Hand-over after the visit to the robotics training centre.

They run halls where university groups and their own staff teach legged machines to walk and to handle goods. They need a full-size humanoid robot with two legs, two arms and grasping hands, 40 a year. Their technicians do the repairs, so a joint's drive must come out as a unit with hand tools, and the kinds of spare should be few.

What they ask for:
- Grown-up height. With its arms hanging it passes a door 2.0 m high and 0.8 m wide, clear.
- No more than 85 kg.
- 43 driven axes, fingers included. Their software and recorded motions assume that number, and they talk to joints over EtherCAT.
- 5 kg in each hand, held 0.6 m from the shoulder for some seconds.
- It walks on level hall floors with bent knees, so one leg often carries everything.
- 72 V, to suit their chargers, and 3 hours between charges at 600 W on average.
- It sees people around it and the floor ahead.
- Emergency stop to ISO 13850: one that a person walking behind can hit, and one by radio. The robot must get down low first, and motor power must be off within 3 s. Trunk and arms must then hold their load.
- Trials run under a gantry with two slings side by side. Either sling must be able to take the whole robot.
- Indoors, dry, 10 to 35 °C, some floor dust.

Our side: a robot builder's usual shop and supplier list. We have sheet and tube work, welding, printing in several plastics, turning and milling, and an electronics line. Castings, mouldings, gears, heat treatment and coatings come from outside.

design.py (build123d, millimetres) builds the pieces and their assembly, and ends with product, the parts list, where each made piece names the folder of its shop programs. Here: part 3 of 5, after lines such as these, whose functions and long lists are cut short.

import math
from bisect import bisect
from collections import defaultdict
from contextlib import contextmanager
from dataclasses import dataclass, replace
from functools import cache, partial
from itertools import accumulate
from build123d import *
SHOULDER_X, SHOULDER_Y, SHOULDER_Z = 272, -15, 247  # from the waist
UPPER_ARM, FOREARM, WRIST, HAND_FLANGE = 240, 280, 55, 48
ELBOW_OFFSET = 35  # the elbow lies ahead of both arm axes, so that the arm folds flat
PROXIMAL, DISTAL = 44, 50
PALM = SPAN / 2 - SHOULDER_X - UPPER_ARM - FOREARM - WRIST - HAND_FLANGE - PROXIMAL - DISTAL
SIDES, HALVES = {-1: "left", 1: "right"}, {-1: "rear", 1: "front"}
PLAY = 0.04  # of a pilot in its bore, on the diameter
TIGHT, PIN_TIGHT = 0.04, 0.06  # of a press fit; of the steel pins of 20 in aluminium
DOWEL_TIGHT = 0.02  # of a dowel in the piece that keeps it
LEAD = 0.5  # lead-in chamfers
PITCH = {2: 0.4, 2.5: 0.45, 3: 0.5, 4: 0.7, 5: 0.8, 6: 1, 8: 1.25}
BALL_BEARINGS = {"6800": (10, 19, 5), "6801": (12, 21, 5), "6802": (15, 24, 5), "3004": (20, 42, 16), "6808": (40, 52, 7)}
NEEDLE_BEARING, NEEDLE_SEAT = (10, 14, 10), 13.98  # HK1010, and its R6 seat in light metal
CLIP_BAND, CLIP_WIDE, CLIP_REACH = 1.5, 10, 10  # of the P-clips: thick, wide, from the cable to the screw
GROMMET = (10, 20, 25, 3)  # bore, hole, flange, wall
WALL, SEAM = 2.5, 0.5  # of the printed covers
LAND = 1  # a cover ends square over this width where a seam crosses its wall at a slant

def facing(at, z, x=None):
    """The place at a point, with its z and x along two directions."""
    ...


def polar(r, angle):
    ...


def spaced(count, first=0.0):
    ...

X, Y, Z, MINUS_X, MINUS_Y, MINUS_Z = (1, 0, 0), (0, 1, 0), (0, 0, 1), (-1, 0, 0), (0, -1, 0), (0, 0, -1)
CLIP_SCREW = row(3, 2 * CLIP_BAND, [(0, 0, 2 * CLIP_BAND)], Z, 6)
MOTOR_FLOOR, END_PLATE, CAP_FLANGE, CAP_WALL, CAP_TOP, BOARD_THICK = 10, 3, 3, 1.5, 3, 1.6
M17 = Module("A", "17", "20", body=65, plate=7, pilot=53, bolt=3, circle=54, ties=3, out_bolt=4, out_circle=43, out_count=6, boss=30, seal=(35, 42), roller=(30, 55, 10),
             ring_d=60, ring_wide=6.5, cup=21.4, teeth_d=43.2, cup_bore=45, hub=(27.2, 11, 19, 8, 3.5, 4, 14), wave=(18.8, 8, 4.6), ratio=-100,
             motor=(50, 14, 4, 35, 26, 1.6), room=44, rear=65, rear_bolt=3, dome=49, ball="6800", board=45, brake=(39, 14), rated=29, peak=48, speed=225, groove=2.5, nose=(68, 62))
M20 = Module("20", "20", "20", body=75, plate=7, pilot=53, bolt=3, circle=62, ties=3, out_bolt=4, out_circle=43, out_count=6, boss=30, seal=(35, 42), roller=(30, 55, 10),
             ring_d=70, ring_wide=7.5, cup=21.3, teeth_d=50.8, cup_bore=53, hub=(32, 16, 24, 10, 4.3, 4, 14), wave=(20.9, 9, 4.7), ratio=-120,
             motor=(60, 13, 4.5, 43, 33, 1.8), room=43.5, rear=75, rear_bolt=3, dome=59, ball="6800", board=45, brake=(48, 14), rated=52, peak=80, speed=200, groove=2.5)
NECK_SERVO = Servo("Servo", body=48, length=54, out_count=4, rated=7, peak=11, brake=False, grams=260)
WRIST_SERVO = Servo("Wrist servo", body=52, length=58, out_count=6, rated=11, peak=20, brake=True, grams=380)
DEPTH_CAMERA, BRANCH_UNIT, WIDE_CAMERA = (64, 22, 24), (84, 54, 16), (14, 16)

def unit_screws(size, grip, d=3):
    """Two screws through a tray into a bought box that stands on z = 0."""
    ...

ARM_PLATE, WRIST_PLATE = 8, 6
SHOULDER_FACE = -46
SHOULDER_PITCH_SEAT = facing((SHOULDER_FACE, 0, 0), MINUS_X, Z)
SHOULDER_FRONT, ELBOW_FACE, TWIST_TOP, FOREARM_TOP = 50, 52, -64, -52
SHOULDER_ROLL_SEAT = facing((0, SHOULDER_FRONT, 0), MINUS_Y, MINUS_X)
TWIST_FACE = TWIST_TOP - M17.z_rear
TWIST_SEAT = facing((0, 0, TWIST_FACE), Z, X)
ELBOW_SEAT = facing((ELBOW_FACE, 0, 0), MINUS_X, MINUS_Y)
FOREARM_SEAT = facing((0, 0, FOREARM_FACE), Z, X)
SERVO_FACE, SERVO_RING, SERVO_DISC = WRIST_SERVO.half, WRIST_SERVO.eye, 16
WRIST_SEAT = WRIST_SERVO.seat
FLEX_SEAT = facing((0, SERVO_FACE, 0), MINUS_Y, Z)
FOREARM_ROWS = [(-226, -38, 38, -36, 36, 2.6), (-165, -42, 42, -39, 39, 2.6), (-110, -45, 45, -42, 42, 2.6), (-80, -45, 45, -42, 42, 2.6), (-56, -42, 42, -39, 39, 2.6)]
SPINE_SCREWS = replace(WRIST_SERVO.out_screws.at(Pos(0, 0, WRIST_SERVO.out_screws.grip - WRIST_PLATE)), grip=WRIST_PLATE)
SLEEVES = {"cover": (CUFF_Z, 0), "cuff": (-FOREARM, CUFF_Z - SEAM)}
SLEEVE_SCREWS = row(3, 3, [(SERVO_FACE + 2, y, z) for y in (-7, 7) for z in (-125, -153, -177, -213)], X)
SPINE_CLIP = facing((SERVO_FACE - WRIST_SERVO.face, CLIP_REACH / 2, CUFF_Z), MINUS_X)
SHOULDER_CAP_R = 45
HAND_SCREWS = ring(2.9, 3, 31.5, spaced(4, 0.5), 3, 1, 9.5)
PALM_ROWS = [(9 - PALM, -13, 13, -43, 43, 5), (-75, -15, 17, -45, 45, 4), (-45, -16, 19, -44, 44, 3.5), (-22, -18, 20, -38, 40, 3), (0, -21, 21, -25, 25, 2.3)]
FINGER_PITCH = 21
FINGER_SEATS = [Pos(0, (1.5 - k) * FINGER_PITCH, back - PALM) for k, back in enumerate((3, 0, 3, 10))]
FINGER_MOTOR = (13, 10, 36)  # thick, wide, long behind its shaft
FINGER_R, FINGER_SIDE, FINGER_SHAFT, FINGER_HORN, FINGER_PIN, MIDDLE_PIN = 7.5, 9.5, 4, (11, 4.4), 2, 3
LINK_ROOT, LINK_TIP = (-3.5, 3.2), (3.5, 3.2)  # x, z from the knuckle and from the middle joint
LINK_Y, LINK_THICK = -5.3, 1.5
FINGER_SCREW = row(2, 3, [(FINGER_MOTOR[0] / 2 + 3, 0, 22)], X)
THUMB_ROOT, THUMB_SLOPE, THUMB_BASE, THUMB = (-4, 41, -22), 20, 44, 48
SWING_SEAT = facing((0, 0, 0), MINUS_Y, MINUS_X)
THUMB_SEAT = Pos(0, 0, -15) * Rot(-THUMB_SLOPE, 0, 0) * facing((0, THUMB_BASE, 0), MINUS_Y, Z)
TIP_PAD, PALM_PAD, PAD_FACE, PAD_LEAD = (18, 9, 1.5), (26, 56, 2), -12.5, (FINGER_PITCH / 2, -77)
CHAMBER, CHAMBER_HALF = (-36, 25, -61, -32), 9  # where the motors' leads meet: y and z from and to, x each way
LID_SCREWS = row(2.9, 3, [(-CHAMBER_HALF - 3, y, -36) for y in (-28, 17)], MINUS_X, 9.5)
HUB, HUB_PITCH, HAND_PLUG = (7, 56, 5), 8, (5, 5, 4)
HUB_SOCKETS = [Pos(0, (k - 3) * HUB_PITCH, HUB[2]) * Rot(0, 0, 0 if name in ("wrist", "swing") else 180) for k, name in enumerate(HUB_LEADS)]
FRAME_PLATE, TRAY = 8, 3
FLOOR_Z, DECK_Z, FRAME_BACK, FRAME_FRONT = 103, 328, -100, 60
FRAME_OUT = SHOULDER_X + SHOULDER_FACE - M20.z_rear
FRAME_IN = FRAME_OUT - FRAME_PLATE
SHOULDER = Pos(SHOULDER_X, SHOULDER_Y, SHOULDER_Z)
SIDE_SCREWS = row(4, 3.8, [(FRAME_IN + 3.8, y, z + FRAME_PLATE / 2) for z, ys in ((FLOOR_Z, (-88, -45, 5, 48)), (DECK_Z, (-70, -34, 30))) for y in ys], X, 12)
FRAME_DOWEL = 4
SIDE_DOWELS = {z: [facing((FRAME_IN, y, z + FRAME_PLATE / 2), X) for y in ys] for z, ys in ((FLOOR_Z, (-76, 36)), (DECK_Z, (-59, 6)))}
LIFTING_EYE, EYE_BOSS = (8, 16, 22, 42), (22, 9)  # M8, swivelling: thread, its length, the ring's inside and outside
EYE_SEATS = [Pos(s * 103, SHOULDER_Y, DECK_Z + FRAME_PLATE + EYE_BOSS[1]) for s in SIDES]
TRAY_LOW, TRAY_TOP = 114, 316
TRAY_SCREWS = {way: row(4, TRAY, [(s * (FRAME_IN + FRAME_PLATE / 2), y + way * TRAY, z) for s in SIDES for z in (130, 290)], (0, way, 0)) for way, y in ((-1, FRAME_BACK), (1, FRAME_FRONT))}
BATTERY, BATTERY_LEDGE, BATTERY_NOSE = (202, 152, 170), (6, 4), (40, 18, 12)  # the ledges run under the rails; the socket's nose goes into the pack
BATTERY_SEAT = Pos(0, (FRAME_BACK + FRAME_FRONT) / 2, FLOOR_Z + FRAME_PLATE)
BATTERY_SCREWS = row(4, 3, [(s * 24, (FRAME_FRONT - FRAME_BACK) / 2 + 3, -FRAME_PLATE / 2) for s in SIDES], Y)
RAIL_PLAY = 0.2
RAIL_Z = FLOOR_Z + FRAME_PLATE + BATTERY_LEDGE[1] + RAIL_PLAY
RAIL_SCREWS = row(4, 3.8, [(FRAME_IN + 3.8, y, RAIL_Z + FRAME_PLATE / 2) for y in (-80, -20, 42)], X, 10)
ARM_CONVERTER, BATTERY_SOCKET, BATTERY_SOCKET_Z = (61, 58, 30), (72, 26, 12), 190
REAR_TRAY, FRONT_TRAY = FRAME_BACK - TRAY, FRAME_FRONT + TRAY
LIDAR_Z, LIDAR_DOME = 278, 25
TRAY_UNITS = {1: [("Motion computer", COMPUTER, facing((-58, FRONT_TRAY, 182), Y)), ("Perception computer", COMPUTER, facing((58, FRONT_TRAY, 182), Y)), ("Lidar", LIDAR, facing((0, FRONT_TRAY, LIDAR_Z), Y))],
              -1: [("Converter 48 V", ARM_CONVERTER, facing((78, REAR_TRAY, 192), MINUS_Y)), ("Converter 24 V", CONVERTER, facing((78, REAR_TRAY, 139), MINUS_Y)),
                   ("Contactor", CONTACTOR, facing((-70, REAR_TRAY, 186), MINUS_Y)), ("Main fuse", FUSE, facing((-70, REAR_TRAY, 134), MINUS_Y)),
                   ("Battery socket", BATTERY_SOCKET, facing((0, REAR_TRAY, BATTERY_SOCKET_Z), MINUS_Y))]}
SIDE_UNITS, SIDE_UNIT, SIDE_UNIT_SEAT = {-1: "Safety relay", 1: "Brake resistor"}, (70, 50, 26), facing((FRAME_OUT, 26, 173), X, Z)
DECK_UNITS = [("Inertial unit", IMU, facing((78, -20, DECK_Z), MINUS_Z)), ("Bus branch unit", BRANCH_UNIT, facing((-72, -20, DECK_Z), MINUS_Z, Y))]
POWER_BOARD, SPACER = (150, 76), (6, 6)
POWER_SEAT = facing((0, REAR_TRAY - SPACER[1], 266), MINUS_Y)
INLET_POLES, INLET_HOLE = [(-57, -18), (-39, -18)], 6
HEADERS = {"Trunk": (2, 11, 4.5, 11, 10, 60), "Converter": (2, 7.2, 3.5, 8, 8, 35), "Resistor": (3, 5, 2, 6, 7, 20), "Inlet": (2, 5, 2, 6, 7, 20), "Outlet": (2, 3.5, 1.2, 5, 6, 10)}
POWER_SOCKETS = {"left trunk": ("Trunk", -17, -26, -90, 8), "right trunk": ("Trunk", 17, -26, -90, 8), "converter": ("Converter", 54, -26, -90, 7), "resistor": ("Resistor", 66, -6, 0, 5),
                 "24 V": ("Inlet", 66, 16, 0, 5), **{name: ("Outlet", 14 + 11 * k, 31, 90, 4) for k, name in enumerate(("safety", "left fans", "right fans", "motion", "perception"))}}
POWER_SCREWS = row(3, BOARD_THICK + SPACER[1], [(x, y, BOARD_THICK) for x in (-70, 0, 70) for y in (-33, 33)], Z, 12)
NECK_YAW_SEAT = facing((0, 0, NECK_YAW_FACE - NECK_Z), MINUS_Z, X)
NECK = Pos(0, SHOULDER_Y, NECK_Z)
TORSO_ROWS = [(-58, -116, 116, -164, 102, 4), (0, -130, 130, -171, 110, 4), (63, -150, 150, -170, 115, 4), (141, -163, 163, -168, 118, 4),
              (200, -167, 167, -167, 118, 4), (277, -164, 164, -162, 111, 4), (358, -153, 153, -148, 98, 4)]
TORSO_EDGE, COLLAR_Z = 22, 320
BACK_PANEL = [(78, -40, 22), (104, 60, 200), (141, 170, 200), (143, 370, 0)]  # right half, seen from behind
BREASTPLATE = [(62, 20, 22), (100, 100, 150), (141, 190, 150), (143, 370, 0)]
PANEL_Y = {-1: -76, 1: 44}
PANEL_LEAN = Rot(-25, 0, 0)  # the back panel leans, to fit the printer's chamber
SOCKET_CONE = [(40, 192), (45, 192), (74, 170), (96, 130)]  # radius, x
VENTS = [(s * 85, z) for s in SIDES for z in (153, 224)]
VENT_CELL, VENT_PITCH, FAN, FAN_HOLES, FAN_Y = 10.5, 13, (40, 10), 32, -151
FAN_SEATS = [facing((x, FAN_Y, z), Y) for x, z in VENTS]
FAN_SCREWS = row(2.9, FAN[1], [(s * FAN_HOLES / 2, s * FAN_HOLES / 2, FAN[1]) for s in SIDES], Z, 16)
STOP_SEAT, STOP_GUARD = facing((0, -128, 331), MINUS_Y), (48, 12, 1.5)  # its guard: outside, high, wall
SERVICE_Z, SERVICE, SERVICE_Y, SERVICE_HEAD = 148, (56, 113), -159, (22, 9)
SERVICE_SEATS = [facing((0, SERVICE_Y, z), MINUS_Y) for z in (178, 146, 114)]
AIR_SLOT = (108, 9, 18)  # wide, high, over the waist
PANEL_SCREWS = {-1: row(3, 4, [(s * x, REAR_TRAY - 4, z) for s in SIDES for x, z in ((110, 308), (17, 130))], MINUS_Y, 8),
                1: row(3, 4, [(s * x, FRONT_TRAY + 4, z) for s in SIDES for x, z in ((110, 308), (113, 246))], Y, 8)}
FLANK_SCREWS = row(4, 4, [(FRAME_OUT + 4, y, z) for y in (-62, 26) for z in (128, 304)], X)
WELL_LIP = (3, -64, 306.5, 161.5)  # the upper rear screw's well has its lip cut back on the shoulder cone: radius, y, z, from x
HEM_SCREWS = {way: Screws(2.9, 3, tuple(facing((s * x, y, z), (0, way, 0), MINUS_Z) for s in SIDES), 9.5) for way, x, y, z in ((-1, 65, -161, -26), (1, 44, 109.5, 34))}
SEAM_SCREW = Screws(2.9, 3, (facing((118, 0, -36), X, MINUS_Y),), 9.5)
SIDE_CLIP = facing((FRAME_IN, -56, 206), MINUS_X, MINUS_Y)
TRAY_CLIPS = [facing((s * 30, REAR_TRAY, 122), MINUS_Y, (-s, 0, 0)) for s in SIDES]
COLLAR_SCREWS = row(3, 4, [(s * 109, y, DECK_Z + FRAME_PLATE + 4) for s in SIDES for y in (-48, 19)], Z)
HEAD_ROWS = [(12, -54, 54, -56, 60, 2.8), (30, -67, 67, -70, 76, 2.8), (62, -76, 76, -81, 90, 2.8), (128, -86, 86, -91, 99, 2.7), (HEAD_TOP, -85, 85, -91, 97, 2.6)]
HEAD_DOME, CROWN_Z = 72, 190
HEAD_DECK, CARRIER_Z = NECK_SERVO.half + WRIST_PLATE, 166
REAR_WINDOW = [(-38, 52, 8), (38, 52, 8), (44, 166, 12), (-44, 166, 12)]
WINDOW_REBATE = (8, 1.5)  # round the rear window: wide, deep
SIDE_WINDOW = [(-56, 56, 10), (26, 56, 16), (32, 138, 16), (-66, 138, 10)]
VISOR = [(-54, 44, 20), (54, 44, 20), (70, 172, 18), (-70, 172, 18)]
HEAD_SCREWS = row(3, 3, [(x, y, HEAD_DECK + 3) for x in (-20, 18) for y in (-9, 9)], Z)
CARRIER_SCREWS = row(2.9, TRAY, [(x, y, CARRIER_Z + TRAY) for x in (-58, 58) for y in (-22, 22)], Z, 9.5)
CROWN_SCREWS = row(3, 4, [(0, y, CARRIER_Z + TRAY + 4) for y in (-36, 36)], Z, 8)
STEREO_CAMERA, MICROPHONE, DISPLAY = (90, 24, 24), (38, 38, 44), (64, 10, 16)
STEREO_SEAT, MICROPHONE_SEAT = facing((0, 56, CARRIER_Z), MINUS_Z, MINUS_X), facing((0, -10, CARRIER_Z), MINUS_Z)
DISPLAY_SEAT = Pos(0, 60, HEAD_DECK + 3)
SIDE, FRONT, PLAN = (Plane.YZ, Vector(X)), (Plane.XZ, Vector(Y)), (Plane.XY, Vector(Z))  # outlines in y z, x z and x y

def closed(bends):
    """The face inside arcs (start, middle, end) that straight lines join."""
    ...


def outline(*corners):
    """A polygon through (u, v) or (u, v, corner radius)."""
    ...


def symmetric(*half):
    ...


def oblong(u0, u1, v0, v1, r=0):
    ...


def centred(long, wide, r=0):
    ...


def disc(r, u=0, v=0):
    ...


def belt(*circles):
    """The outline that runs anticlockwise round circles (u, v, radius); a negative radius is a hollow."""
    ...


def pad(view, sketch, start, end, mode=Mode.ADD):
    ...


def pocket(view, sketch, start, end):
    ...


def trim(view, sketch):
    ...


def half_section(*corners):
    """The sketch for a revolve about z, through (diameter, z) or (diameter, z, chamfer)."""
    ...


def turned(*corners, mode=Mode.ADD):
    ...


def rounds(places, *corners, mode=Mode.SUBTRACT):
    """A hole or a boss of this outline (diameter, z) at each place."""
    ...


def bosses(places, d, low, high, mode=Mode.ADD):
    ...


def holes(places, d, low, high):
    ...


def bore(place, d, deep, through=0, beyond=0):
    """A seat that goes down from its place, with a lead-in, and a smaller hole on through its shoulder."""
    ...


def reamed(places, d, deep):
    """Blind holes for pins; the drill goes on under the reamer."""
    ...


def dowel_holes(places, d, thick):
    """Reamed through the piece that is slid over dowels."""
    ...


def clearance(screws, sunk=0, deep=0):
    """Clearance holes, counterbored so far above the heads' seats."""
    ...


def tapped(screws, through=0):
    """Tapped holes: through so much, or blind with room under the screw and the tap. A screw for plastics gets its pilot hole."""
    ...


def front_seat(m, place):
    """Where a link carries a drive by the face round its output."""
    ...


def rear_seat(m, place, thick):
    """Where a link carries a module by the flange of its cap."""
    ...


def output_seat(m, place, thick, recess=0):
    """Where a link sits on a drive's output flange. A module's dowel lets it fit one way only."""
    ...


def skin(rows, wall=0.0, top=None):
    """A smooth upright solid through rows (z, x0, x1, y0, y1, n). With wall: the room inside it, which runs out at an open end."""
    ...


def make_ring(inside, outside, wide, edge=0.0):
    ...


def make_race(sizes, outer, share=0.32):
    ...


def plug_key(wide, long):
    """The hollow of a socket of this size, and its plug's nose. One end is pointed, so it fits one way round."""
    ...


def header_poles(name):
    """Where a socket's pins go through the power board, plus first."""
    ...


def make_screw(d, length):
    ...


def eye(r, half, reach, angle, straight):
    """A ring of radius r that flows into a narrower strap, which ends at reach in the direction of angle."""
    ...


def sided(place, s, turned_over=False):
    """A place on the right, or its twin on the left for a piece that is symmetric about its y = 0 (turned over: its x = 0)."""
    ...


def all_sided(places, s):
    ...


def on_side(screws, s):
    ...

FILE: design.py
@cache
def make_torso_side():
    low, top = FLOOR_Z - 2, DECK_Z + FRAME_PLATE + 2
    with BuildPart() as side:
        pad(SIDE, outline((FRAME_BACK, low), (FRAME_FRONT, low), (FRAME_FRONT, top, 22), (FRAME_BACK, top, 22)), FRAME_IN, FRAME_OUT)
        for window in (oblong(-84, -26, 142, 200, 12), oblong(-14, 38, 154, 192, 12), oblong(-88, -62, 212, 276, 12), oblong(29, 50, 214, 276, 10.2)):
            pocket(SIDE, window, FRAME_IN, FRAME_OUT)
        rear_seat(M20, SHOULDER * SHOULDER_PITCH_SEAT, FRAME_PLATE)
        for screws in (SIDE_SCREWS, RAIL_SCREWS):
            clearance(screws, FRAME_PLATE)
        clearance(unit_screws(SIDE_UNIT, FRAME_PLATE).at(SIDE_UNIT_SEAT))
        for places in SIDE_DOWELS.values():
            dowel_holes(places, FRAME_DOWEL, FRAME_PLATE)
        for screws in (FLANK_SCREWS, CLIP_SCREW.at(SIDE_CLIP)):
            tapped(screws, FRAME_PLATE)
        for screws in TRAY_SCREWS.values():
            tapped(screws)
    return side.part


def make_battery_rail():
    """It guides the battery, and holds its ledge down on the floor."""
    side, back, front = BATTERY[0] / 2 + RAIL_PLAY, FRAME_BACK + 10, FRAME_FRONT - 6
    with BuildPart() as rail:
        pad(PLAN, outline((side, back), (FRAME_IN, back), (FRAME_IN, front), (side + 2, front), (side, front - 6)), RAIL_Z, RAIL_Z + FRAME_PLATE)
        tapped(RAIL_SCREWS)
    return rail.part


def make_torso_deck():
    top = DECK_Z + FRAME_PLATE
    with BuildPart() as deck:
        pad(PLAN, oblong(-FRAME_IN, FRAME_IN, FRAME_BACK + 22, FRAME_FRONT - 22), DECK_Z, top)
        pocket(PLAN, disc(WRIST_SERVO.body / 2 + 1, 0, SHOULDER_Y), DECK_Z, top - WRIST_SERVO.plate)
        for window in (oblong(-30, 30, -68, -44, 9), oblong(42, 96, -68, -42, 9), oblong(42, 96, 2, 28, 9)):  # cable ways
            pocket(PLAN, window, DECK_Z, top)
        front_seat(NECK_SERVO, NECK * NECK_YAW_SEAT)
        bosses(EYE_SEATS, EYE_BOSS[0], -EYE_BOSS[1], 0)
        holes(EYE_SEATS, LIFTING_EYE[0], -EYE_BOSS[1] - FRAME_PLATE, 0)  # M8
        for s in SIDES:
            tapped(on_side(SIDE_SCREWS, s))
            reamed(all_sided(SIDE_DOWELS[DECK_Z], s), FRAME_DOWEL - DOWEL_TIGHT, FRAME_DOWEL)
        tapped(COLLAR_SCREWS, FRAME_PLATE)
        for _, size, seat in DECK_UNITS:
            clearance(unit_screws(size, FRAME_PLATE).at(seat))
    return deck.part


def make_tray(way):
    """The front one carries the computers and the lidar, the rear one the supply."""
    y = FRAME_FRONT if way > 0 else REAR_TRAY
    with BuildPart() as tray:
        pad(FRONT, oblong(-FRAME_OUT - 2, FRAME_OUT + 2, TRAY_LOW, TRAY_TOP, 8), y, y + TRAY)
        windows = [oblong(s * 44, s * 110, 252, 296, 8) for s in SIDES] + [oblong(s * 26, s * 90, 134, 230, 8) for s in SIDES] if way > 0 else \
            [oblong(s * 86, s * 110, 236, 296, 8) for s in SIDES] + [oblong(-34, 34, 144, 170, 8), Pos(0, BATTERY_SOCKET_Z) * centred(BATTERY_NOSE[0] + 2, BATTERY_NOSE[1] + 2, 4)]
        for window in windows:
            pocket(FRONT, window, y, y + TRAY)
        clearance(TRAY_SCREWS[way])
        tapped(PANEL_SCREWS[way], TRAY)
        for _, size, seat in TRAY_UNITS[way]:
            clearance(unit_screws(size, TRAY).at(seat))
        if way < 0:
            for screws in (POWER_SCREWS.at(POWER_SEAT), *map(CLIP_SCREW.at, TRAY_CLIPS)):
                tapped(screws, TRAY)
    return tray.part


def make_power_board():
    with BuildPart() as board:
        with BuildSketch():
            RectangleRounded(*POWER_BOARD, 3)
        extrude(amount=BOARD_THICK)
        holes(POWER_SCREWS.places, 3.2, -BOARD_THICK, 0)
        holes([Pos(*p) for p in INLET_POLES], INLET_HOLE, 0, BOARD_THICK)
        for name, (kind, *_) in POWER_SOCKETS.items():
            holes(header_poles(name), HEADERS[kind][2], -BOARD_THICK, 0)
    return board.part


# Neck and arm links
def make_servo_bracket(m, reach, sleeve=False):
    """From an output at reach above it to a servo across it: the neck's yoke, and the forearm's spine."""
    ring_out = m.half - 1
    with BuildPart() as bracket:
        pad(PLAN, belt((0, 0, SERVO_DISC), (ring_out, -SERVO_DISC, 0), (ring_out, SERVO_DISC, 0)), reach - WRIST_PLATE, reach)
        pad(SIDE, eye(m.eye, SERVO_DISC, reach, 90, reach - m.eye - 1), ring_out - m.plate, ring_out)
        if sleeve:
            pad(SIDE, oblong(-SERVO_DISC, SERVO_DISC, 56, reach), 11.5, ring_out)  # flanges make the spine a channel
            pocket(SIDE, oblong(3.5 - SERVO_DISC, SERVO_DISC - 3.5, 40, reach - WRIST_PLATE, 6.2), 11.5, ring_out - m.plate)
            for screws in (SLEEVE_SCREWS, CLIP_SCREW.at(SPINE_CLIP)):
                tapped(screws.at(Pos(0, 0, FOREARM)), m.plate)
            bore(Pos(0, 0, reach), m.boss, WRIST_PLATE)
            clearance(SPINE_SCREWS.at(Pos(0, 0, reach)))
        else:
            output_seat(m, Pos(0, 0, reach), WRIST_PLATE)
        front_seat(m, m.seat)
    return bracket.part


def make_head_bracket():
    with BuildPart() as bracket:
        pad(SIDE, belt((0, 0, SERVO_DISC), (SERVO_DISC, HEAD_DECK, 0), (-SERVO_DISC, HEAD_DECK, 0)), NECK_SERVO.half, HEAD_DECK)
        pad(PLAN, outline((-27, -SERVO_DISC, 6), (HEAD_DECK, -SERVO_DISC), (HEAD_DECK, SERVO_DISC), (-27, SERVO_DISC, 6)), NECK_SERVO.half, HEAD_DECK)
        output_seat(NECK_SERVO, NECK_SERVO.seat, WRIST_PLATE)
        tapped(HEAD_SCREWS, WRIST_PLATE)
    return bracket.part


def make_shoulder_bracket():
    """On the pitch output; it carries the roll drive."""
    front, r = SHOULDER_FRONT - 1, M20.pilot / 2 + 0.5
    with BuildPart() as bracket:
        pad(SIDE, belt((0, 0, r), (front, -r, 0), (front, r, 0)), SHOULDER_FACE, SHOULDER_FACE + ARM_PLATE)
        pad(FRONT, eye(M20.body / 2, r, -SHOULDER_FACE, 180, ARM_PLATE), front - M20.plate, front)
        output_seat(M20, SHOULDER_PITCH_SEAT, ARM_PLATE)
        front_seat(M20, SHOULDER_ROLL_SEAT)
    return bracket.part


def make_upper_arm_bracket():
    """On the roll output; the twist drive hangs from it."""
    front, r, ring_r = SHOULDER_FRONT + ARM_PLATE, M20.pilot / 2 + 0.5, M17.rear / 2 + 1.5
    with BuildPart() as bracket:
        pad(FRONT, belt((0, 0, r), (-r, TWIST_TOP, 0), (r, TWIST_TOP, 0)), SHOULDER_FRONT, front)
        pad(PLAN, eye(ring_r, r, front, 90, 22), TWIST_TOP, TWIST_TOP + ARM_PLATE)
        output_seat(M20, SHOULDER_ROLL_SEAT, ARM_PLATE)
        rear_seat(M17, TWIST_SEAT * Rot(0, 0, -90), ARM_PLATE)
    return bracket.part


def make_elbow_bracket(s):
    """On the twist output; it carries the elbow drive."""
    top, side, r, y = UPPER_ARM + TWIST_FACE, ELBOW_FACE - 1, 28, -ELBOW_OFFSET
    under = top - ARM_PLATE
    with BuildPart() as bracket:
        pad(PLAN, belt((0, y, r), (side, y - r, 0), (side, y + r, 0)), under, top)
        pad(SIDE, belt((0, 0, M17.front_circle / 2 + 5), (y + r + 20, under - 4, -20), (y + r, top, 0), (y - r, top, 0), (y - r + 30, under - 22, 30)), side - M17.plate, side)
        pocket(SIDE, belt((y, under - 22, 15), (y + 14, 41, 9)), side - 3.5, side)
        output_seat(M17, Pos(0, y, top), ARM_PLATE)
        if s < 0:
            mirror(about=Plane.YZ, mode=Mode.REPLACE)
        front_seat(M17, sided(ELBOW_SEAT, s))  # both arms have the same drive, so its holes are not mirrored
    return bracket.part


@cache
def make_forearm_bracket():
    """On the elbow output; it carries the forearm's servo."""
    side, r, y = ELBOW_FACE + ARM_PLATE, SERVO_RING, -ELBOW_OFFSET
    top = FOREARM_TOP + WRIST_PLATE
    with BuildPart() as bracket:
        pad(SIDE, belt((0, 0, M17.pilot / 2 + 0.5), (y - r + 20, top + 6, 20), (y - r, FOREARM_TOP, 0), (y + r, FOREARM_TOP, 0), (y + r + 11, top + 2, -11)), ELBOW_FACE, side)
        pad(PLAN, belt((0, y, r), (side, y - r, 0), (side, y + r, 0)), FOREARM_TOP, top)
        pocket(SIDE, disc(11, y + 3, top + 14), side - 4, side)
        output_seat(M17, ELBOW_SEAT, ARM_PLATE)
        clearance(WRIST_SERVO.rear_screws.at(Pos(0, y, 0) * FOREARM_SEAT), WRIST_PLATE)
        pocket(PLAN, disc(11, 0, y), FOREARM_TOP, top)  # cable way
    return bracket.part


@cache
def make_wrist_link():
    side, front, low = SERVO_FACE + WRIST_PLATE, SERVO_FACE - 1, 22
    with BuildPart() as link:
        pad(SIDE, belt((0, 0, SERVO_DISC), (8, 12 - WRIST - low, 12), (front, -WRIST - low, 0), (front, SERVO_RING - WRIST, 0)), SERVO_FACE, side)
        pad(FRONT, Pos(0, -WRIST) * belt((0, 0, SERVO_RING), (SERVO_FACE - 2, -low - 7, -7), (side, -low, 0), (side, SERVO_RING, 0)), front - WRIST_SERVO.plate, front)
        output_seat(WRIST_SERVO, WRIST_SEAT, WRIST_PLATE)
        front_seat(WRIST_SERVO, Pos(0, 0, -WRIST) * FLEX_SEAT)
    return link.part


def make_hand_bracket():
    front = SERVO_FACE + WRIST_PLATE
    with BuildPart() as bracket:
        pad(FRONT, belt((0, 0, SERVO_DISC), (-SERVO_DISC, -HAND_FLANGE, 0), (SERVO_DISC, -HAND_FLANGE, 0)), SERVO_FACE, front)
        pad(PLAN, eye(20.5, SERVO_DISC, front, 90, 12), -HAND_FLANGE, WRIST_PLATE - HAND_FLANGE)
        output_seat(WRIST_SERVO, FLEX_SEAT, WRIST_PLATE)
        bore(facing((0, 0, -HAND_FLANGE), MINUS_Z), 20, WRIST_PLATE)  # bolt circle 31.5 and pilot 20 of ISO 9409-1, with smaller screws than its M5
        clearance(HAND_SCREWS.at(Pos(0, 0, -HAND_FLANGE)), WRIST_PLATE)
    return bracket.part


# Torso covers, all cut from one skin
@cache
def torso_skin(wall=0.0):
    return skin(TORSO_ROWS, wall, (TORSO_EDGE, "flat"))


@cache
def torso_with_sockets(wall=0.0):
    """The skin with the cones that close round the shoulder drives."""
    with BuildPart() as torso:
        add(torso_skin(wall))
        cone = [(2 * (r - 0.5 * wall), x - wall) for r, x in SOCKET_CONE[1:]]
        rounds([facing((0, SHOULDER_Y, SHOULDER_Z), (s, 0, 0)) for s in SIDES], *cone, mode=Mode.ADD)
    return torso.part


def panel_outline(way, more=0.0):
    half = BACK_PANEL if way < 0 else BREASTPLATE
    return symmetric(*[(x + more, z - more * (k == 0), r) for k, (x, z, r) in enumerate(half)])


def cut_panel_openings(gap=SEAM):
    for way, y in PANEL_Y.items():
        pocket(FRONT, panel_outline(way, gap), y - way * SEAM, way * 300)


def land(toward, at):
    """The rims that face this way, and lie about so far along it, run on straight to their seam."""
    rims = [f for f in faces().filter_by(GeomType.PLANE) if f.normal_at().dot(Vector(toward)) > 0.99 and abs(f.center().dot(Vector(toward)) - at) < LAND]
    extrude(rims, amount=LAND, dir=toward)


def make_back_panel():
    stop_y, stop_z = STOP_SEAT.position.Y, STOP_SEAT.position.Z
    wide, high = SERVICE

    def service(more):
        return belt((0, SERVICE_Z + (high - wide) / 2, wide / 2 + more), (0, SERVICE_Z - (high - wide) / 2, wide / 2 + more))

    def stop_well(more):
        return belt((0, stop_z + 60, 25 + more), (0, stop_z, 25 + more))

    def dimple(s, more):
        return belt((s * 108, 304, 10 + more), (s * 118, 326, 10 + more))
    with BuildPart() as room:
        add(torso_skin(WALL))
        pocket(FRONT, service(WALL), -200, SERVICE_Y + WALL)
        pocket(FRONT, stop_well(WALL), -200, stop_y + WALL)
        for s in SIDES:
            pocket(FRONT, dimple(s, WALL), -200, -124 + WALL)
        holes(PANEL_SCREWS[-1].places, 11, -4, 90)
        holes(HEM_SCREWS[-1].places, 11, -3, 10)
        for x, z in VENTS:
            pocket(FRONT, oblong(x - 22, x + 22, z - 22, z + 22, 4), -200, FAN_Y)
    with BuildPart() as panel:
        add(torso_skin())
        pad(FRONT, panel_outline(-1), -300, PANEL_Y[-1], Mode.INTERSECT)
        add(room.part, mode=Mode.SUBTRACT)
        pocket(FRONT, service(0), -200, SERVICE_Y)
        pocket(FRONT, stop_well(0), -200, stop_y)
        for s in SIDES:
            pocket(FRONT, dimple(s, 0), -200, -124)
        with BuildSketch(Plane.XZ.offset(-FAN_Y)):
            with Locations(*VENTS):
                with Locations((0, 0), *[polar(VENT_PITCH, a) for a in spaced(6)]):
                    RegularPolygon(VENT_CELL / 2, 6, major_radius=False, rotation=30)
            with Locations((0, AIR_SLOT[2])):
                SlotOverall(*AIR_SLOT[:2])
        extrude(amount=30, mode=Mode.SUBTRACT)
        for seat in FAN_SEATS:
            tapped(FAN_SCREWS.at(seat))
        holes([STOP_SEAT, *SERVICE_SEATS], 16.3, -WALL, 0)
        clearance(PANEL_SCREWS[-1], 90)
        clearance(HEM_SCREWS[-1], 10)
        add(PANEL_LEAN * panel.part, mode=Mode.REPLACE)
    return panel.part

def make_breastplate():
    with BuildPart() as room:
        add(torso_skin(WALL))
        holes(PANEL_SCREWS[1].places, 11, -4, 90)
        holes(HEM_SCREWS[1].places, 11, -3, 10)
    with BuildPart() as plate:
        add(torso_skin())
        pad(FRONT, panel_outline(1), PANEL_Y[1], 300, Mode.INTERSECT)
        add(room.part, mode=Mode.SUBTRACT)
        pocket(FRONT, disc(LIDAR_DOME + 1.5, 0, LIDAR_Z), FRONT_TRAY, 200)
        with BuildSketch(Plane.XZ.offset(-FRONT_TRAY)):  # air inlets
            with Locations((0, 62)), GridLocations(0, 13, 1, 4):
                SlotOverall(84, 6)
        extrude(amount=-90, mode=Mode.SUBTRACT)
        clearance(PANEL_SCREWS[1], 90)
        clearance(HEM_SCREWS[1], 10)
    return plate.part


def keep_half(way):
    """Flanks and collar part at the shoulders, and so come off with the arms and the head in place"""
    trim(SIDE, oblong(SHOULDER_Y + way * SEAM / 2, way * 300, -100, 400))


@cache
def make_flank(way):
    with BuildPart() as room:
        add(torso_with_sockets(WALL))
        holes(FLANK_SCREWS.places, 13, -4, 90)
        holes(SEAM_SCREW.places, 11, -3, 10)
    with BuildPart() as tabs:  # they tie panels and flanks into one ring at the hem
        for place in HEM_SCREWS[way].places[1:] + SEAM_SCREW.places * (way < 0):
            extrude(place * (Plane.XZ * outline((-6, -12), (28, -12, 5), (28, 10), (16, 10), (16, -3), (-6, -3))), amount=6, both=True)
        add(torso_skin(WALL / 2), mode=Mode.INTERSECT)
        for screws in (HEM_SCREWS[way], SEAM_SCREW):
            tapped(screws)
    with BuildPart() as flank:
        add(torso_with_sockets())
        trim(FRONT, oblong(SEAM / 2, 300, -100, COLLAR_Z - LAND))
        add(room.part, mode=Mode.SUBTRACT)
        pocket(SIDE, outline((10, -59), (130, -59), (130, -22)), 0, 300)  # the hem rises in front, so that the torso can bow
        cut_panel_openings()
        pocket(SIDE, disc(SOCKET_CONE[0][0], SHOULDER_Y, SHOULDER_Z), FRAME_OUT, 300)
        pocket(SIDE, disc(7, SHOULDER_Y, SHOULDER_Z - 66), FRAME_OUT, 300)  # the arm's cable leaves here
        clearance(FLANK_SCREWS, 90)
        clearance(SEAM_SCREW, 10)
        keep_half(way)
        land(Z, COLLAR_Z - LAND)
        pocket(SIDE, disc(*WELL_LIP[:3]), WELL_LIP[3], 300)
        add(tabs.part)
    return flank.part


def make_collar(way):
    top, neck = TORSO_ROWS[-1][0], [Pos(0, SHOULDER_Y, 0)]
    with BuildPart() as room:
        add(torso_with_sockets(WALL))
        holes(COLLAR_SCREWS.places, 11, -4, 40)
    with BuildPart() as collar:
        add(torso_with_sockets())
        trim(FRONT, oblong(-300, 300, COLLAR_Z + SEAM + LAND, 400))
        add(room.part, mode=Mode.SUBTRACT)
        cut_panel_openings(SEAM + LAND)
        rounds(neck, (102, top - 1), (88, top + 6), (84, top + 12), mode=Mode.ADD)
        holes(neck, 79, top - 5, top + 12)
        for seat in EYE_SEATS:  # room for the eye to turn, with a shackle
            extrude(seat * centred(50, 50, 12), amount=LIFTING_EYE[3], dir=Z, mode=Mode.SUBTRACT)
        clearance(COLLAR_SCREWS, 40)
        keep_half(way)
        for s in SIDES:
            land((-s, 0, 0), -BACK_PANEL[-1][0] - LAND)
        land(MINUS_Z, -COLLAR_Z - SEAM - LAND)
    return collar.part


# Head
@cache
def head_skin(wall=0.0):
    return skin(HEAD_ROWS, wall, (HEAD_DOME, "dome"))


def make_head_frame():
    """An open frame, with windows behind and at the sides and the visor in front."""
    with BuildPart() as room:
        add(head_skin(4))
        pocket(PLAN, disc(120), HEAD_DECK, HEAD_DECK + 3)
        for s in SIDES:
            pocket(PLAN, oblong(s * 52, s * 100, -29, 29, 5), CARRIER_Z - 10, CARRIER_Z)
    wide, deep = WINDOW_REBATE
    with BuildPart() as rebate:
        pad(FRONT, outline(*[(x + math.copysign(wide, x), z + (wide if z > REAR_WINDOW[0][1] else -wide), r + wide) for x, z, r in REAR_WINDOW]), -120, -40)
        add(head_skin(deep), mode=Mode.SUBTRACT)
    with BuildPart() as frame:
        add(head_skin())
        trim(FRONT, oblong(-120, 120, 0, CROWN_Z))
        add([room.part, rebate.part], mode=Mode.SUBTRACT)
        pocket(FRONT, outline(*REAR_WINDOW), -120, -40)
        pocket(SIDE, outline(*SIDE_WINDOW), -120, 120)
        pocket(FRONT, outline(*VISOR), 40, 120)
        pocket(PLAN, oblong(-16, 16, -52, -28, 8), HEAD_DECK, HEAD_DECK + 3)  # cable way
        clearance(HEAD_SCREWS)
        clearance(unit_screws(DISPLAY, 3).at(DISPLAY_SEAT), 30)
        tapped(CARRIER_SCREWS)
    return frame.part


def make_visor():
    with BuildPart() as visor:
        add(head_skin())
        pad(FRONT, outline(*[(x - math.copysign(0.4, x), z - 0.4 * (z > VISOR[0][1]), r) for x, z, r in VISOR]), 40, 120, Mode.INTERSECT)  # it stands on its sill, with room for glue round it
        add(head_skin(WALL), mode=Mode.SUBTRACT)
    return visor.part


def make_crown():
    with BuildPart() as room:
        add(head_skin(WALL))
        holes(CROWN_SCREWS.places, 11, -4, 90)
    with BuildPart() as crown:
        add(head_skin())
        trim(FRONT, oblong(-120, 120, CROWN_Z + SEAM, 300))
        add(room.part, mode=Mode.SUBTRACT)
        bosses(CROWN_SCREWS.places, 10, -4, CROWN_Z - CARRIER_Z)
        clearance(CROWN_SCREWS, 90)
    return crown.part


def make_sensor_carrier():
    with BuildPart() as carrier:
        pad(PLAN, symmetric((30, -46, 8), (64, -28, 6), (64, 28, 6), (46, 63, 6)), CARRIER_Z, CARRIER_Z + TRAY)
        for s in SIDES:
            pocket(PLAN, oblong(s * 24, s * 46, -22, 44, 8), CARRIER_Z, CARRIER_Z + TRAY)
        clearance(CARRIER_SCREWS)
        clearance(unit_screws(STEREO_CAMERA, TRAY).at(STEREO_SEAT))
        clearance(unit_screws(MICROPHONE, TRAY).at(MICROPHONE_SEAT))
        tapped(CROWN_SCREWS, TRAY)
    return carrier.part


# Arm covers
def shoulder_cap_screws():
    return M20.rear_screws.only(1, 4).at(SHOULDER_ROLL_SEAT)


@cache
def make_shoulder_cap():
    """A shield over the rear of the roll drive, with a skirt behind the upper arm."""
    r, seat = SHOULDER_CAP_R, SHOULDER_FRONT - M20.z_rear
    back = SHOULDER_FRONT - M20.length - 12
    with BuildPart() as cap:
        pad(FRONT, belt((0, 0, r), (-8, -38, 16), (22, -38, 16)), back, -36)
        fillet(cap.faces().sort_by(Axis.Y)[0].edges(), 14)
        pad(FRONT, disc(r), -36, 34)
        pocket(FRONT, outline((-60, 34), (-20, 34), (0, 0), (60, -36), (60, -60), (-60, -60)), -30, 34)  # the hood covers the top and the outer side
        rounds([facing((0, 0, 0), Y)], (2 * (r - WALL), 34), (2 * (r - WALL), seat), (M20.dome + 2, seat), (M20.dome + 2, back + 4))
        holes(M20.cap_screws.at(SHOULDER_ROLL_SEAT).places, 9, 0, 4)
        pocket(SIDE, oblong(back + 4, -29, -11, 11, 1), -60, 0)  # for the plug and its cables
        revolve(facing((0, 0, 0), Y) * half_section((2 * r, -58), (4 * r, -58), (4 * r, -30), (2 * r, -30)), Axis.Y, mode=Mode.SUBTRACT)  # the twist drive's cables pass in front of the skirt
        clearance(shoulder_cap_screws(), 30, 4)
        for x, y, z in (place.position for place in shoulder_cap_screws().places):  # the screws' wells are open toward the drive
            pocket(FRONT, belt((0, 0, 2.5), (x, z, 2.5)), back + 4, y)
    return cap.part


def make_forearm_sleeve(which, way):
    """The white cover and the grey cuff are lengths of one skin. Each has two halves"""
    with BuildPart() as room:
        add(skin(FOREARM_ROWS, WALL))
        holes(SLEEVE_SCREWS.places, 12, -SLEEVE_SCREWS.grip, 30)
    with BuildPart() as sleeve:
        add(skin(FOREARM_ROWS))
        trim(SIDE, oblong(way * SEAM / 2, way * 60, *SLEEVES[which]))
        add(room.part, mode=Mode.SUBTRACT)
        clearance(SLEEVE_SCREWS, 30)
    return sleeve.part


def wrist_cap_screws():
    return WRIST_SERVO.rear_screws.only(0, 3).at(FLEX_SEAT)


@cache
def make_wrist_cap():
    side, back = SERVO_FACE + WRIST_PLATE + 4, -SERVO_FACE - 7
    with BuildPart() as cap:
        pad(FRONT, outline((-27, -30, 26), (side, -34, 12), (side, 25, 8), (-27, 25, 20)), back, -SERVO_FACE)
        fillet(cap.faces().sort_by(Axis.Y)[0].edges(), 4)
        pad(SIDE, outline((-SERVO_FACE, -14), (14, -14, 12), (14, 15, 12), (-SERVO_FACE, 15)), side - WALL, side)
        pocket(FRONT, belt((0, 0, 9), (0, -40, 5)), back + 2, -SERVO_FACE)  # cable way to the hand
        clearance(wrist_cap_screws(), 10)
    return cap.part


# Hand; the finger's pieces turn about y and bend toward -x
def horn_outline(more=0.0):
    """The two-armed horn on the finger motor's shaft."""
    long, wide = FINGER_HORN
    return belt(*[(0, s * (long - wide) / 2, wide / 2 + more) for s in SIDES])


def motor_pocket(place, lead_way=12):
    thick, wide, long = FINGER_MOTOR
    add(place * Solid.make_box(thick + 0.4, wide + 0.4, long + 12, Plane((-thick / 2 - 0.4, -wide / 2 - 0.2, -12))), mode=Mode.SUBTRACT)
    holes([place], 8, long, long + lead_way)  # its lead passes with its plug
    clearance(FINGER_SCREW.at(place), 20)


def swing_seat(s):
    return sided(Pos(THUMB_ROOT) * SWING_SEAT, s, True)


def chamber(more=0.0):
    y0, y1, z0, z1 = CHAMBER
    return oblong(y0 - more, y1 + more, z0 - more, z1 + more, 6 + more)


@cache
def make_palm_lid():
    """Over the hub that the motors are plugged into"""
    with BuildPart() as lid:
        add(skin(PALM_ROWS))
        pad(SIDE, chamber(1.2), -40, -CHAMBER_HALF, Mode.INTERSECT)
        clearance(LID_SCREWS, 10)
    return lid.part


def make_hand_hub():
    with BuildPart() as hub:
        pad(PLAN, centred(*HUB[:2], 1), 0, HUB[2])
        for place in HUB_SOCKETS:
            extrude(place * plug_key(*HAND_PLUG[:2]), amount=HAND_PLUG[2] - 0.4, dir=MINUS_Z, mode=Mode.SUBTRACT)
    return hub.part


def make_palm(s):
    _, y, z = THUMB_ROOT
    with BuildPart() as palm:
        add(skin(PALM_ROWS))
        turned((0, 0), (19.8, 0), (19.8, 3, LEAD), (0, 3))
        pocket(SIDE, outline((y - 8, z + 8), (60, z + 8), (60, z - 42), (y - 12, z - 42, 6), (y - 12, z - 5.2), (y - 8, z - 5.2)), -40, 40)  # the thumb swings here
        for seat in FINGER_SEATS:
            at = seat.position
            pocket(SIDE, oblong(at.Y - FINGER_PITCH / 2 - 5 * (at.Y < -20), at.Y + FINGER_PITCH / 2 + 5 * (at.Y > 20), -PALM, at.Z + 9.5), -40, 40)
        pocket(SIDE, oblong(-PALM_PAD[1] / 2 - 0.5, PALM_PAD[1] / 2 + 0.5, -92, -91 + PALM_PAD[0], 3), -40, PAD_FACE)
        holes([Pos()], 13, -36, 3)
        pocket(SIDE, chamber(), -CHAMBER_HALF, CHAMBER_HALF)
        pocket(SIDE, chamber(1.5), -40, -CHAMBER_HALF)
        pocket(SIDE, Pos(CHAMBER[0], CHAMBER[2]) * oblong(0, 8, -1, 8), -FINGER_MOTOR[0] / 2 - 0.4, FINGER_MOTOR[0] / 2)  # the little finger's motor pocket opens into the chamber's corner
        bosses(LID_SCREWS.places, 9, -LID_SCREWS.grip - 2 * CHAMBER_HALF, -LID_SCREWS.grip)
        tapped(LID_SCREWS)
        pocket(SIDE, oblong(20, 32, -61, -47), -4.5, 4.5)
        pocket(SIDE, disc(1.5, *PAD_LEAD), -20, 0)
        if s < 0:
            mirror(about=Plane.YZ, mode=Mode.REPLACE)
        for seat in FINGER_SEATS:
            motor_pocket(sided(seat, s))
        motor_pocket(swing_seat(s))
        tapped(HAND_SCREWS)
    return palm.part


def finger_root():
    """The single cheek that clears the motor and sits on its shaft."""
    pocket(FRONT, outline((-12, 12), (-12, -9), (12, -7.2), (12, 12)), -12, FINGER_MOTOR[1] / 2 + 0.3)
    pocket(FRONT, horn_outline(0.1), 0, 12)


def finger_body(side_view):
    pad(FRONT, side_view, -FINGER_MOTOR[1] / 2, FINGER_SIDE)
    fillet([e for f in faces().filter_by(Axis.Y) for e in f.edges()], 1.5)


def make_proximal():
    with BuildPart() as phalanx:
        finger_body(belt((0, 0, FINGER_R), (0, -PROXIMAL, FINGER_R)))
        finger_root()
        pocket(FRONT, outline((-12, 10 - PROXIMAL), (-12, -PROXIMAL - 12), (12, -PROXIMAL - 12), (12, 7.5 - PROXIMAL)), -12, 2)
        rounds([facing((0, 0, -PROXIMAL), Y)], (6, 12), (6, 5.6), (MIDDLE_PIN + 0.3, 5.6), (MIDDLE_PIN + 0.3, 0))
    return phalanx.part


def tip_pad_seat(length):
    return facing((-5, (FINGER_SIDE - FINGER_MOTOR[1] / 2) / 2, 5 + TIP_PAD[0] / 2 - length), MINUS_X, Z)


def finger_tip(length):
    finger_body(belt((0, 0, FINGER_R), (0, 5.5 - length, 5.5)))
    pocket(SIDE, oblong(-12, 12, -length, 6 + TIP_PAD[0] - length), -12, -5)


def make_distal():
    with BuildPart() as phalanx:
        finger_tip(DISTAL)
        pocket(FRONT, outline((-12, 12), (-12, -10), (12, -7.5), (12, 12)), 1.7, 12)
        for (x, z), d in (((0, 0), MIDDLE_PIN), (LINK_TIP, FINGER_PIN)):  # the pins' grooves bite
            holes([facing((x, 0, z), Y)], d - PLAY, -12, 12)
    return phalanx.part


def make_thumb():
    with BuildPart() as phalanx:
        finger_tip(THUMB)
        finger_root()
    return phalanx.part


def make_thumb_base():
    """On the swing motor's shaft; it holds the motor that bends the thumb."""
    top = -FINGER_MOTOR[1] / 2 - 0.5
    with BuildPart() as base:
        extrude(THUMB_SEAT * Pos(0, 0, 9.5) * oblong(-9.5, 11.5, -8.5, 8.5, 4), amount=THUMB_BASE - 9.5)
        trim(SIDE, oblong(-20, 80, -80, top))
        pad(PLAN, disc(9), -25, top)
        pocket(PLAN, horn_outline(0.1), top - 4.3, top)
        motor_pocket(THUMB_SEAT, 8.5)
        pocket(PLAN, disc(3), -30, -14)  # the lead comes up the axis
    return base.part


LINK_LONG = math.dist(LINK_ROOT, (LINK_TIP[0], LINK_TIP[1] - PROXIMAL))


def make_finger_link():
    with BuildPart() as link:
        pad(PLAN, belt((0, 0, 2.8), (LINK_LONG, 0, 2.8)), 0, LINK_THICK)
        holes([Pos(), Pos(LINK_LONG, 0, 0)], FINGER_PIN + 0.2, 0, LINK_THICK)
    return link.part


def make_finger_motor():
    thick, wide, long = FINGER_MOTOR
    with BuildPart() as case:
        pad(FRONT, belt((0, 0, thick / 2), (thick / 2, long, 0), (-thick / 2, long, 0)), -wide / 2, wide / 2)
        pocket(FRONT, disc(FINGER_SHAFT / 2 + 0.03), -4, wide)
        pocket(FRONT, disc(FINGER_PIN / 2, *LINK_ROOT), -wide, 2)
        tapped(FINGER_SCREW, 4.5)
    return case.part


def make_finger_shaft():
    face = FINGER_MOTOR[1] / 2 + 0.3
    with BuildPart() as shaft:
        pad(FRONT, disc(FINGER_SHAFT / 2), -3.95, face)
        pad(FRONT, horn_outline(), face, FINGER_SIDE)
    return shaft.part


def make_finger_pin(d, long):
    with BuildPart() as pin:
        turned((0, -long), (d, -long, 0.3), (d, 0), (1.8 * d, 0), (1.8 * d, 0.65 * d, 0.4 * d), (0, 0.65 * d))
    return pin.part


# Bought electrics
def make_pad(size):
    with BuildPart() as part:
        pad(PLAN, oblong(-size[0] / 2, size[0] / 2, -size[1] / 2, size[1] / 2, 3), 0, size[2])
    return part.part


def make_unit(size, kind=""):
    """A box on two screws, with its fins, lenses or dome"""
    long, wide, high = size
    with BuildPart() as unit:
        if kind == "pod":
            pad(PLAN, disc(long / 2), 0, high)
            fillet(unit.edges().sort_by(Axis.Z)[-1], long / 2 - 3)
        else:
            add(make_pad(size))
        if kind == "fins":
            with Locations((0, 0, high)), GridLocations(8, 0, int(long / 8) - 1, 1):
                Box(4, wide, 10, mode=Mode.SUBTRACT)
        if kind == "lenses":
            holes([facing((x, wide / 2, high / 2), Y) for x in (10 - long / 2, 0, long / 2 - 10)], 11, -1.5, 0)
        if kind == "dome":
            pad(PLAN, disc(LIDAR_DOME), high, 60)
            fillet(unit.edges().sort_by(Axis.Z)[-1], LIDAR_DOME - 8)
        if kind == "nose":
            pad(PLAN, centred(*BATTERY_NOSE[:2], 3), REAR_TRAY - BATTERY_SEAT.position.Y + BATTERY[1] / 2 - BATTERY_NOSE[2], 0)
            chamfer(unit.edges().group_by(Axis.Z)[0], 1.5)
        tapped(unit_screws(size, 0), 8)
    return unit.part


def make_battery():
    """It slides in from the front, on to its socket. Two screws through its lip keep it there."""
    (wide, deep, _), (ledge, high), lip = BATTERY, BATTERY_LEDGE, (FRAME_FRONT - FRAME_BACK) / 2
    with BuildPart() as battery:
        add(make_pad(BATTERY))
        chamfer(battery.edges().group_by(Axis.Z)[-1], 2)
        pad(PLAN, centred(wide + 2 * ledge, deep - 8, 5), 0, high)
        pad(SIDE, outline((deep / 2, 0), (lip, 0), (lip, -FRAME_PLATE), (lip + BATTERY_SCREWS.grip, -FRAME_PLATE), (lip + BATTERY_SCREWS.grip, 2.5), (deep / 2, 2.5)), -32, 32)
        pocket(SIDE, outline((deep / 2, 110), (deep / 2, 132), (deep / 2 - 4, 132), (deep / 2 - 4, 144), (deep / 2 - 20, 144), (deep / 2 - 20, 110)), -45, 45)  # grip
        pocket(FRONT, Pos(0, BATTERY_SOCKET_Z - BATTERY_SEAT.position.Z) * centred(BATTERY_NOSE[0] + 0.6, BATTERY_NOSE[1] + 0.6, 3), -deep / 2, BATTERY_NOSE[2] + 0.5 - deep / 2)
        clearance(BATTERY_SCREWS)
    return battery.part


def make_lifting_eye():
    d, long, inside, outside = LIFTING_EYE
    with BuildPart() as bolt:
        turned((0, -long), (d, -long, 1), (d, 0), (inside, 0), (inside, 3), (inside - 8, 6), (0, 6))
        with Locations(facing((0, 0, outside / 2 + 0.5), X)):
            Torus((inside + outside) / 4, (outside - inside) / 4)
    return bolt.part


def make_stop_guard():
    outside, high, wall = STOP_GUARD
    with BuildPart() as guard:
        turned((16.3, 0), (outside, 0, 1), (outside, high, LEAD), (outside - 2 * wall, high), (outside - 2 * wall, wall, 1), (16.3, wall))
    return guard.part


def make_socket_cap():
    """A rubber cap with a pull tab."""
    head, high = SERVICE_HEAD
    with BuildPart() as cap:
        turned((head - 2 * TIGHT, 2), (head + 3, 2), (head + 3, high + 4, 1), (0, high + 4), (0, high), (head - 2 * TIGHT, high))
        pad(PLAN, belt((0, 0, 5), (27, 0, 4)), high + 2, high + 4)
        pad(PLAN, disc(8, 27), high + 2, high + 6)
    return cap.part


def make_wide_camera():
    d, long = WIDE_CAMERA
    with BuildPart() as camera:
        turned((0, -long), (d, -long), (d, 0), (d + 4, 0), (d + 4, 2), (d - 2, 2), (d - 7, 4), (0, 4))
    return camera.part


def make_fan():
    side, thick = FAN
    with BuildPart() as fan:
        add(make_pad((side, side, thick)))
        with BuildSketch():
            Circle(side / 2 - 1.5)
            Circle(9, mode=Mode.SUBTRACT)
            with PolarLocations(13.5, 7):
                Rectangle(13, 3, rotation=25, mode=Mode.SUBTRACT)
        extrude(amount=thick, mode=Mode.SUBTRACT)
        clearance(FAN_SCREWS)
    return fan.part


def make_panel_fitting(head, high, deep, hollow=0):
    """A button or a socket with an M16 x 1 bush; the panel's face is z = 0."""
    with BuildPart() as fitting:
        stem = [(20, 0), (20, high - 9), (head, high - 9)] if head > 22 else [(head, 0)]
        turned((0, -deep), (14, -deep), (14, -9), (16, -9), (16, 0), *stem, (head, high, head / 12), (0, high))
        if hollow:
            pocket(PLAN, closed([(Vector(2, hollow / 2 - 1), Vector(0, -hollow / 2), Vector(-2, hollow / 2 - 1))]), 1, high)
    return fitting.part


def make_cable_clip(d):
    """Its screw is on the z axis, and the cable runs along y."""
    r = d / 2 + CLIP_BAND
    with BuildPart() as clip:
        pad(FRONT, disc(r, -CLIP_REACH, r), -CLIP_WIDE / 2, CLIP_WIDE / 2)
        pad(PLAN, outline((-CLIP_REACH, -CLIP_WIDE / 2), (5, -CLIP_WIDE / 2, 4), (5, CLIP_WIDE / 2, 4), (-CLIP_REACH, CLIP_WIDE / 2)), 0, CLIP_SCREW.grip)
        pocket(FRONT, disc(d / 2, -CLIP_REACH, r), -CLIP_WIDE, CLIP_WIDE)
        clearance(CLIP_SCREW)
    return clip.part


def make_grommet():
    inside, hole, flange, wall = GROMMET
    with BuildPart() as grommet:
        turned((inside, -wall - 3, 0.4), (hole - 1, -wall - 3), (hole + 1.6, -wall), (hole, -wall), (hole, 0), (flange, 0), (flange, 2, 0.8), (inside, 2, 0.4))
    return grommet.part


def make_panel_nut():
    with BuildPart() as nut:
        with BuildSketch():
            RegularPolygon(9.5, 6, major_radius=False)
            Circle(8, mode=Mode.SUBTRACT)
        extrude(amount=3)
    return nut.part


# The robot, put together in the order of its assembly
ALLOY, BLACK, GREY, BRIGHT = "aluminium 7075-T6", "#1e2024 anodised aluminium", "#8794a0 anodised aluminium", "aluminium"
WHITE, CHARCOAL, SLATE, HAND_GREY = "#f4f3ee paint", "#24262b paint", "#566270 paint", "#7d92ad paint"
TRAVEL = 45


class Robot:
    """Pieces, their copies, and what joins and moves them."""

    def __init__(self):
        self.pieces, self.makers, self.places, self.bodies = {}, {}, defaultdict(list), defaultdict(list)
        self.joins, self.joints, self.couples, self.loops, self.drives, self.tools, self.cables = [], [], [], [], [], [], []
        self.order, self.frames, self.sockets, self.units, self.clips = [], {}, {}, {}, {}
        self.steps = self.order

    def made(self, name, make, finish=BLACK, material=ALLOY):
        self.makers[name] = make
        self.pieces[name] = {"folder": name.lower().replace(" ", "_"), "material": material, "finish": finish}
        return name

    def printed(self, name, make, finish):
        return self.made(name, make, finish, "PA12")

    def bought(self, name, make, sold_as, grams=None, material=None, finish=None, threads=()):
        self.makers[name] = make
        entry = {"bought": sold_as, "grams": grams, "material": material, "finish": finish, "threads": list(threads)}
        self.pieces[name] = {key: value for key, value in entry.items() if value}
        return name

    def copy(self, name, place, body):
        self.places[name].append(place)
        self.bodies[body].append(copy := f"{name}-{len(self.places[name])}")
        return copy

    def step(self, copies, way=None, travel=TRAVEL):
        self.steps.append({"put": list(copies), **({"from": list(way), "travel": travel} if way is not None else {})})

    def put(self, name, place, body, way=None, travel=TRAVEL, **joins):
        self.step([copy := self.copy(name, place, body)], way, travel)
        self.joins += [[copy, other, kind] for kind, other in joins.items()]
        return copy

    def screw(self, screws, frame, body):
        d, length = screws.d, screws.length
        size = f"M{d:g}x{length:g}" if d in PITCH else f"{d:g}x{length:g}"
        name = self.bought(f"Screw {size}", partial(make_screw, d, length), ("ISO4762 " if d in PITCH else "TAPPING ") + size)
        self.step([self.copy(name, frame * p, body) for p in screws.places], way(frame * screws.places[0]), length + 8)

    @contextmanager
    def group(self, name, comes_from, travel=TRAVEL):
        outer, self.steps = self.steps, []
        yield
        outer.append({"group": name, "steps": self.steps})
        self.steps = outer
        self.step(["@" + name], comes_from, travel)

    def hinge(self, name, on, moves, frame, axis, limits=None, pose=0, kind="hinge"):
        self.frames[moves] = frame
        self.joints.append({"name": name, "type": kind, "on": on, "moves": moves, "at": list(frame.position), "axis": list(way(frame, axis)),
                            **({"range": [limit - pose for limit in limits]} if limits else {})})
        return frame

    def copies(self, name):
        shape = self.makers[name]()
        return [Part(shape.wrapped.Moved(place.wrapped)) for place in self.places[name]]


def way(frame, direction=Z):
    return (frame * Pos(direction)).position - frame.position


def threads_for(screws, deep):
    return [{"male": False, "d": screws.d, "pitch": PITCH[screws.d], "from": list((p * Pos(0, 0, -screws.grip)).position), "to": list((p * Pos(0, 0, -screws.grip - deep)).position)} for p in screws.places]


def thread(male, d, pitch, start, end):
    return [{"male": male, "d": d, "pitch": pitch, "from": [0, 0, start], "to": [0, 0, end]}]


robot = Robot()

# By gear set: its rated torque, grams of its parts, of stator and rotor, and the motor's torque. The planetary set's are estimates
CATALOGUE = {"17": (31, (75, 30, 45), (113, 49), 0.42), "20": (52, (130, 56, 84), (165, 66), 0.65), "25": (87, (210, 84, 126), (195, 72), 0.75),
             "32": (178, (465, 150, 275), (464, 191), 2.4), "P": (150, (470, 300, 30, 350), (464, 191), 2.4)}
ROLLERS = {"20": (8.4, (71, 49)), "32": (24, (173, 127))}  # of the output bearings: static rating in kN, grams of the rings
BRAKES = {"17": ("slim spring-applied", 0.32, 80), "20": ("slim spring-applied", 0.62, 120), "32": ("permanent-magnet power-off", 2, 170)}  # kind, N m, grams
DRIVE_POLES = "2 power poles of 20 A, 40 A for 10 s, and 2 bus poles"
OTHER_BEARINGS = {"6808": ("thin section bearing 40 x 52 x 7, radial, 3.4 kN", 16), "3004": ("sealed double-row angular contact ball bearing 20 x 42 x 16, 14.5 kN", 45)}  # grams of a ring


def ball_bearing(number, place, outer_body, inner_body, comes_from):
    """Both rings go in together; gives the outer and the inner one."""
    sizes = BALL_BEARINGS[number]
    sold = (*OTHER_BEARINGS[number], "bearing steel", "ground steel") if number in OTHER_BEARINGS else (f"BEARING {number}",)
    rings = [robot.copy(robot.bought(f"Bearing {number} {which} ring", partial(make_race, sizes, which == "outer"), *sold), place, body) for which, body in (("outer", outer_body), ("inner", inner_body))]
    robot.step(rings, comes_from)
    return rings


def needle_bearing():
    inside, outside, wide = NEEDLE_BEARING
    return robot.bought("Needle bearing", partial(make_ring, inside + 0.05, outside + TIGHT, wide, 0.3), "drawn cup needle bearing HK1010, 10 x 14 x 10", 4, "bearing steel", "steel")


def bush(sizes, grams, tight=0.0):
    inside, outside, wide = sizes
    return robot.bought(f"Bush {inside}", partial(make_ring, inside + 0.04, outside + tight, wide, 0.2), f"wrapped composite bush {inside} x {outside} x {wide}", grams, "mild steel strip with sintered bronze and PTFE lining", "tin-plated steel")
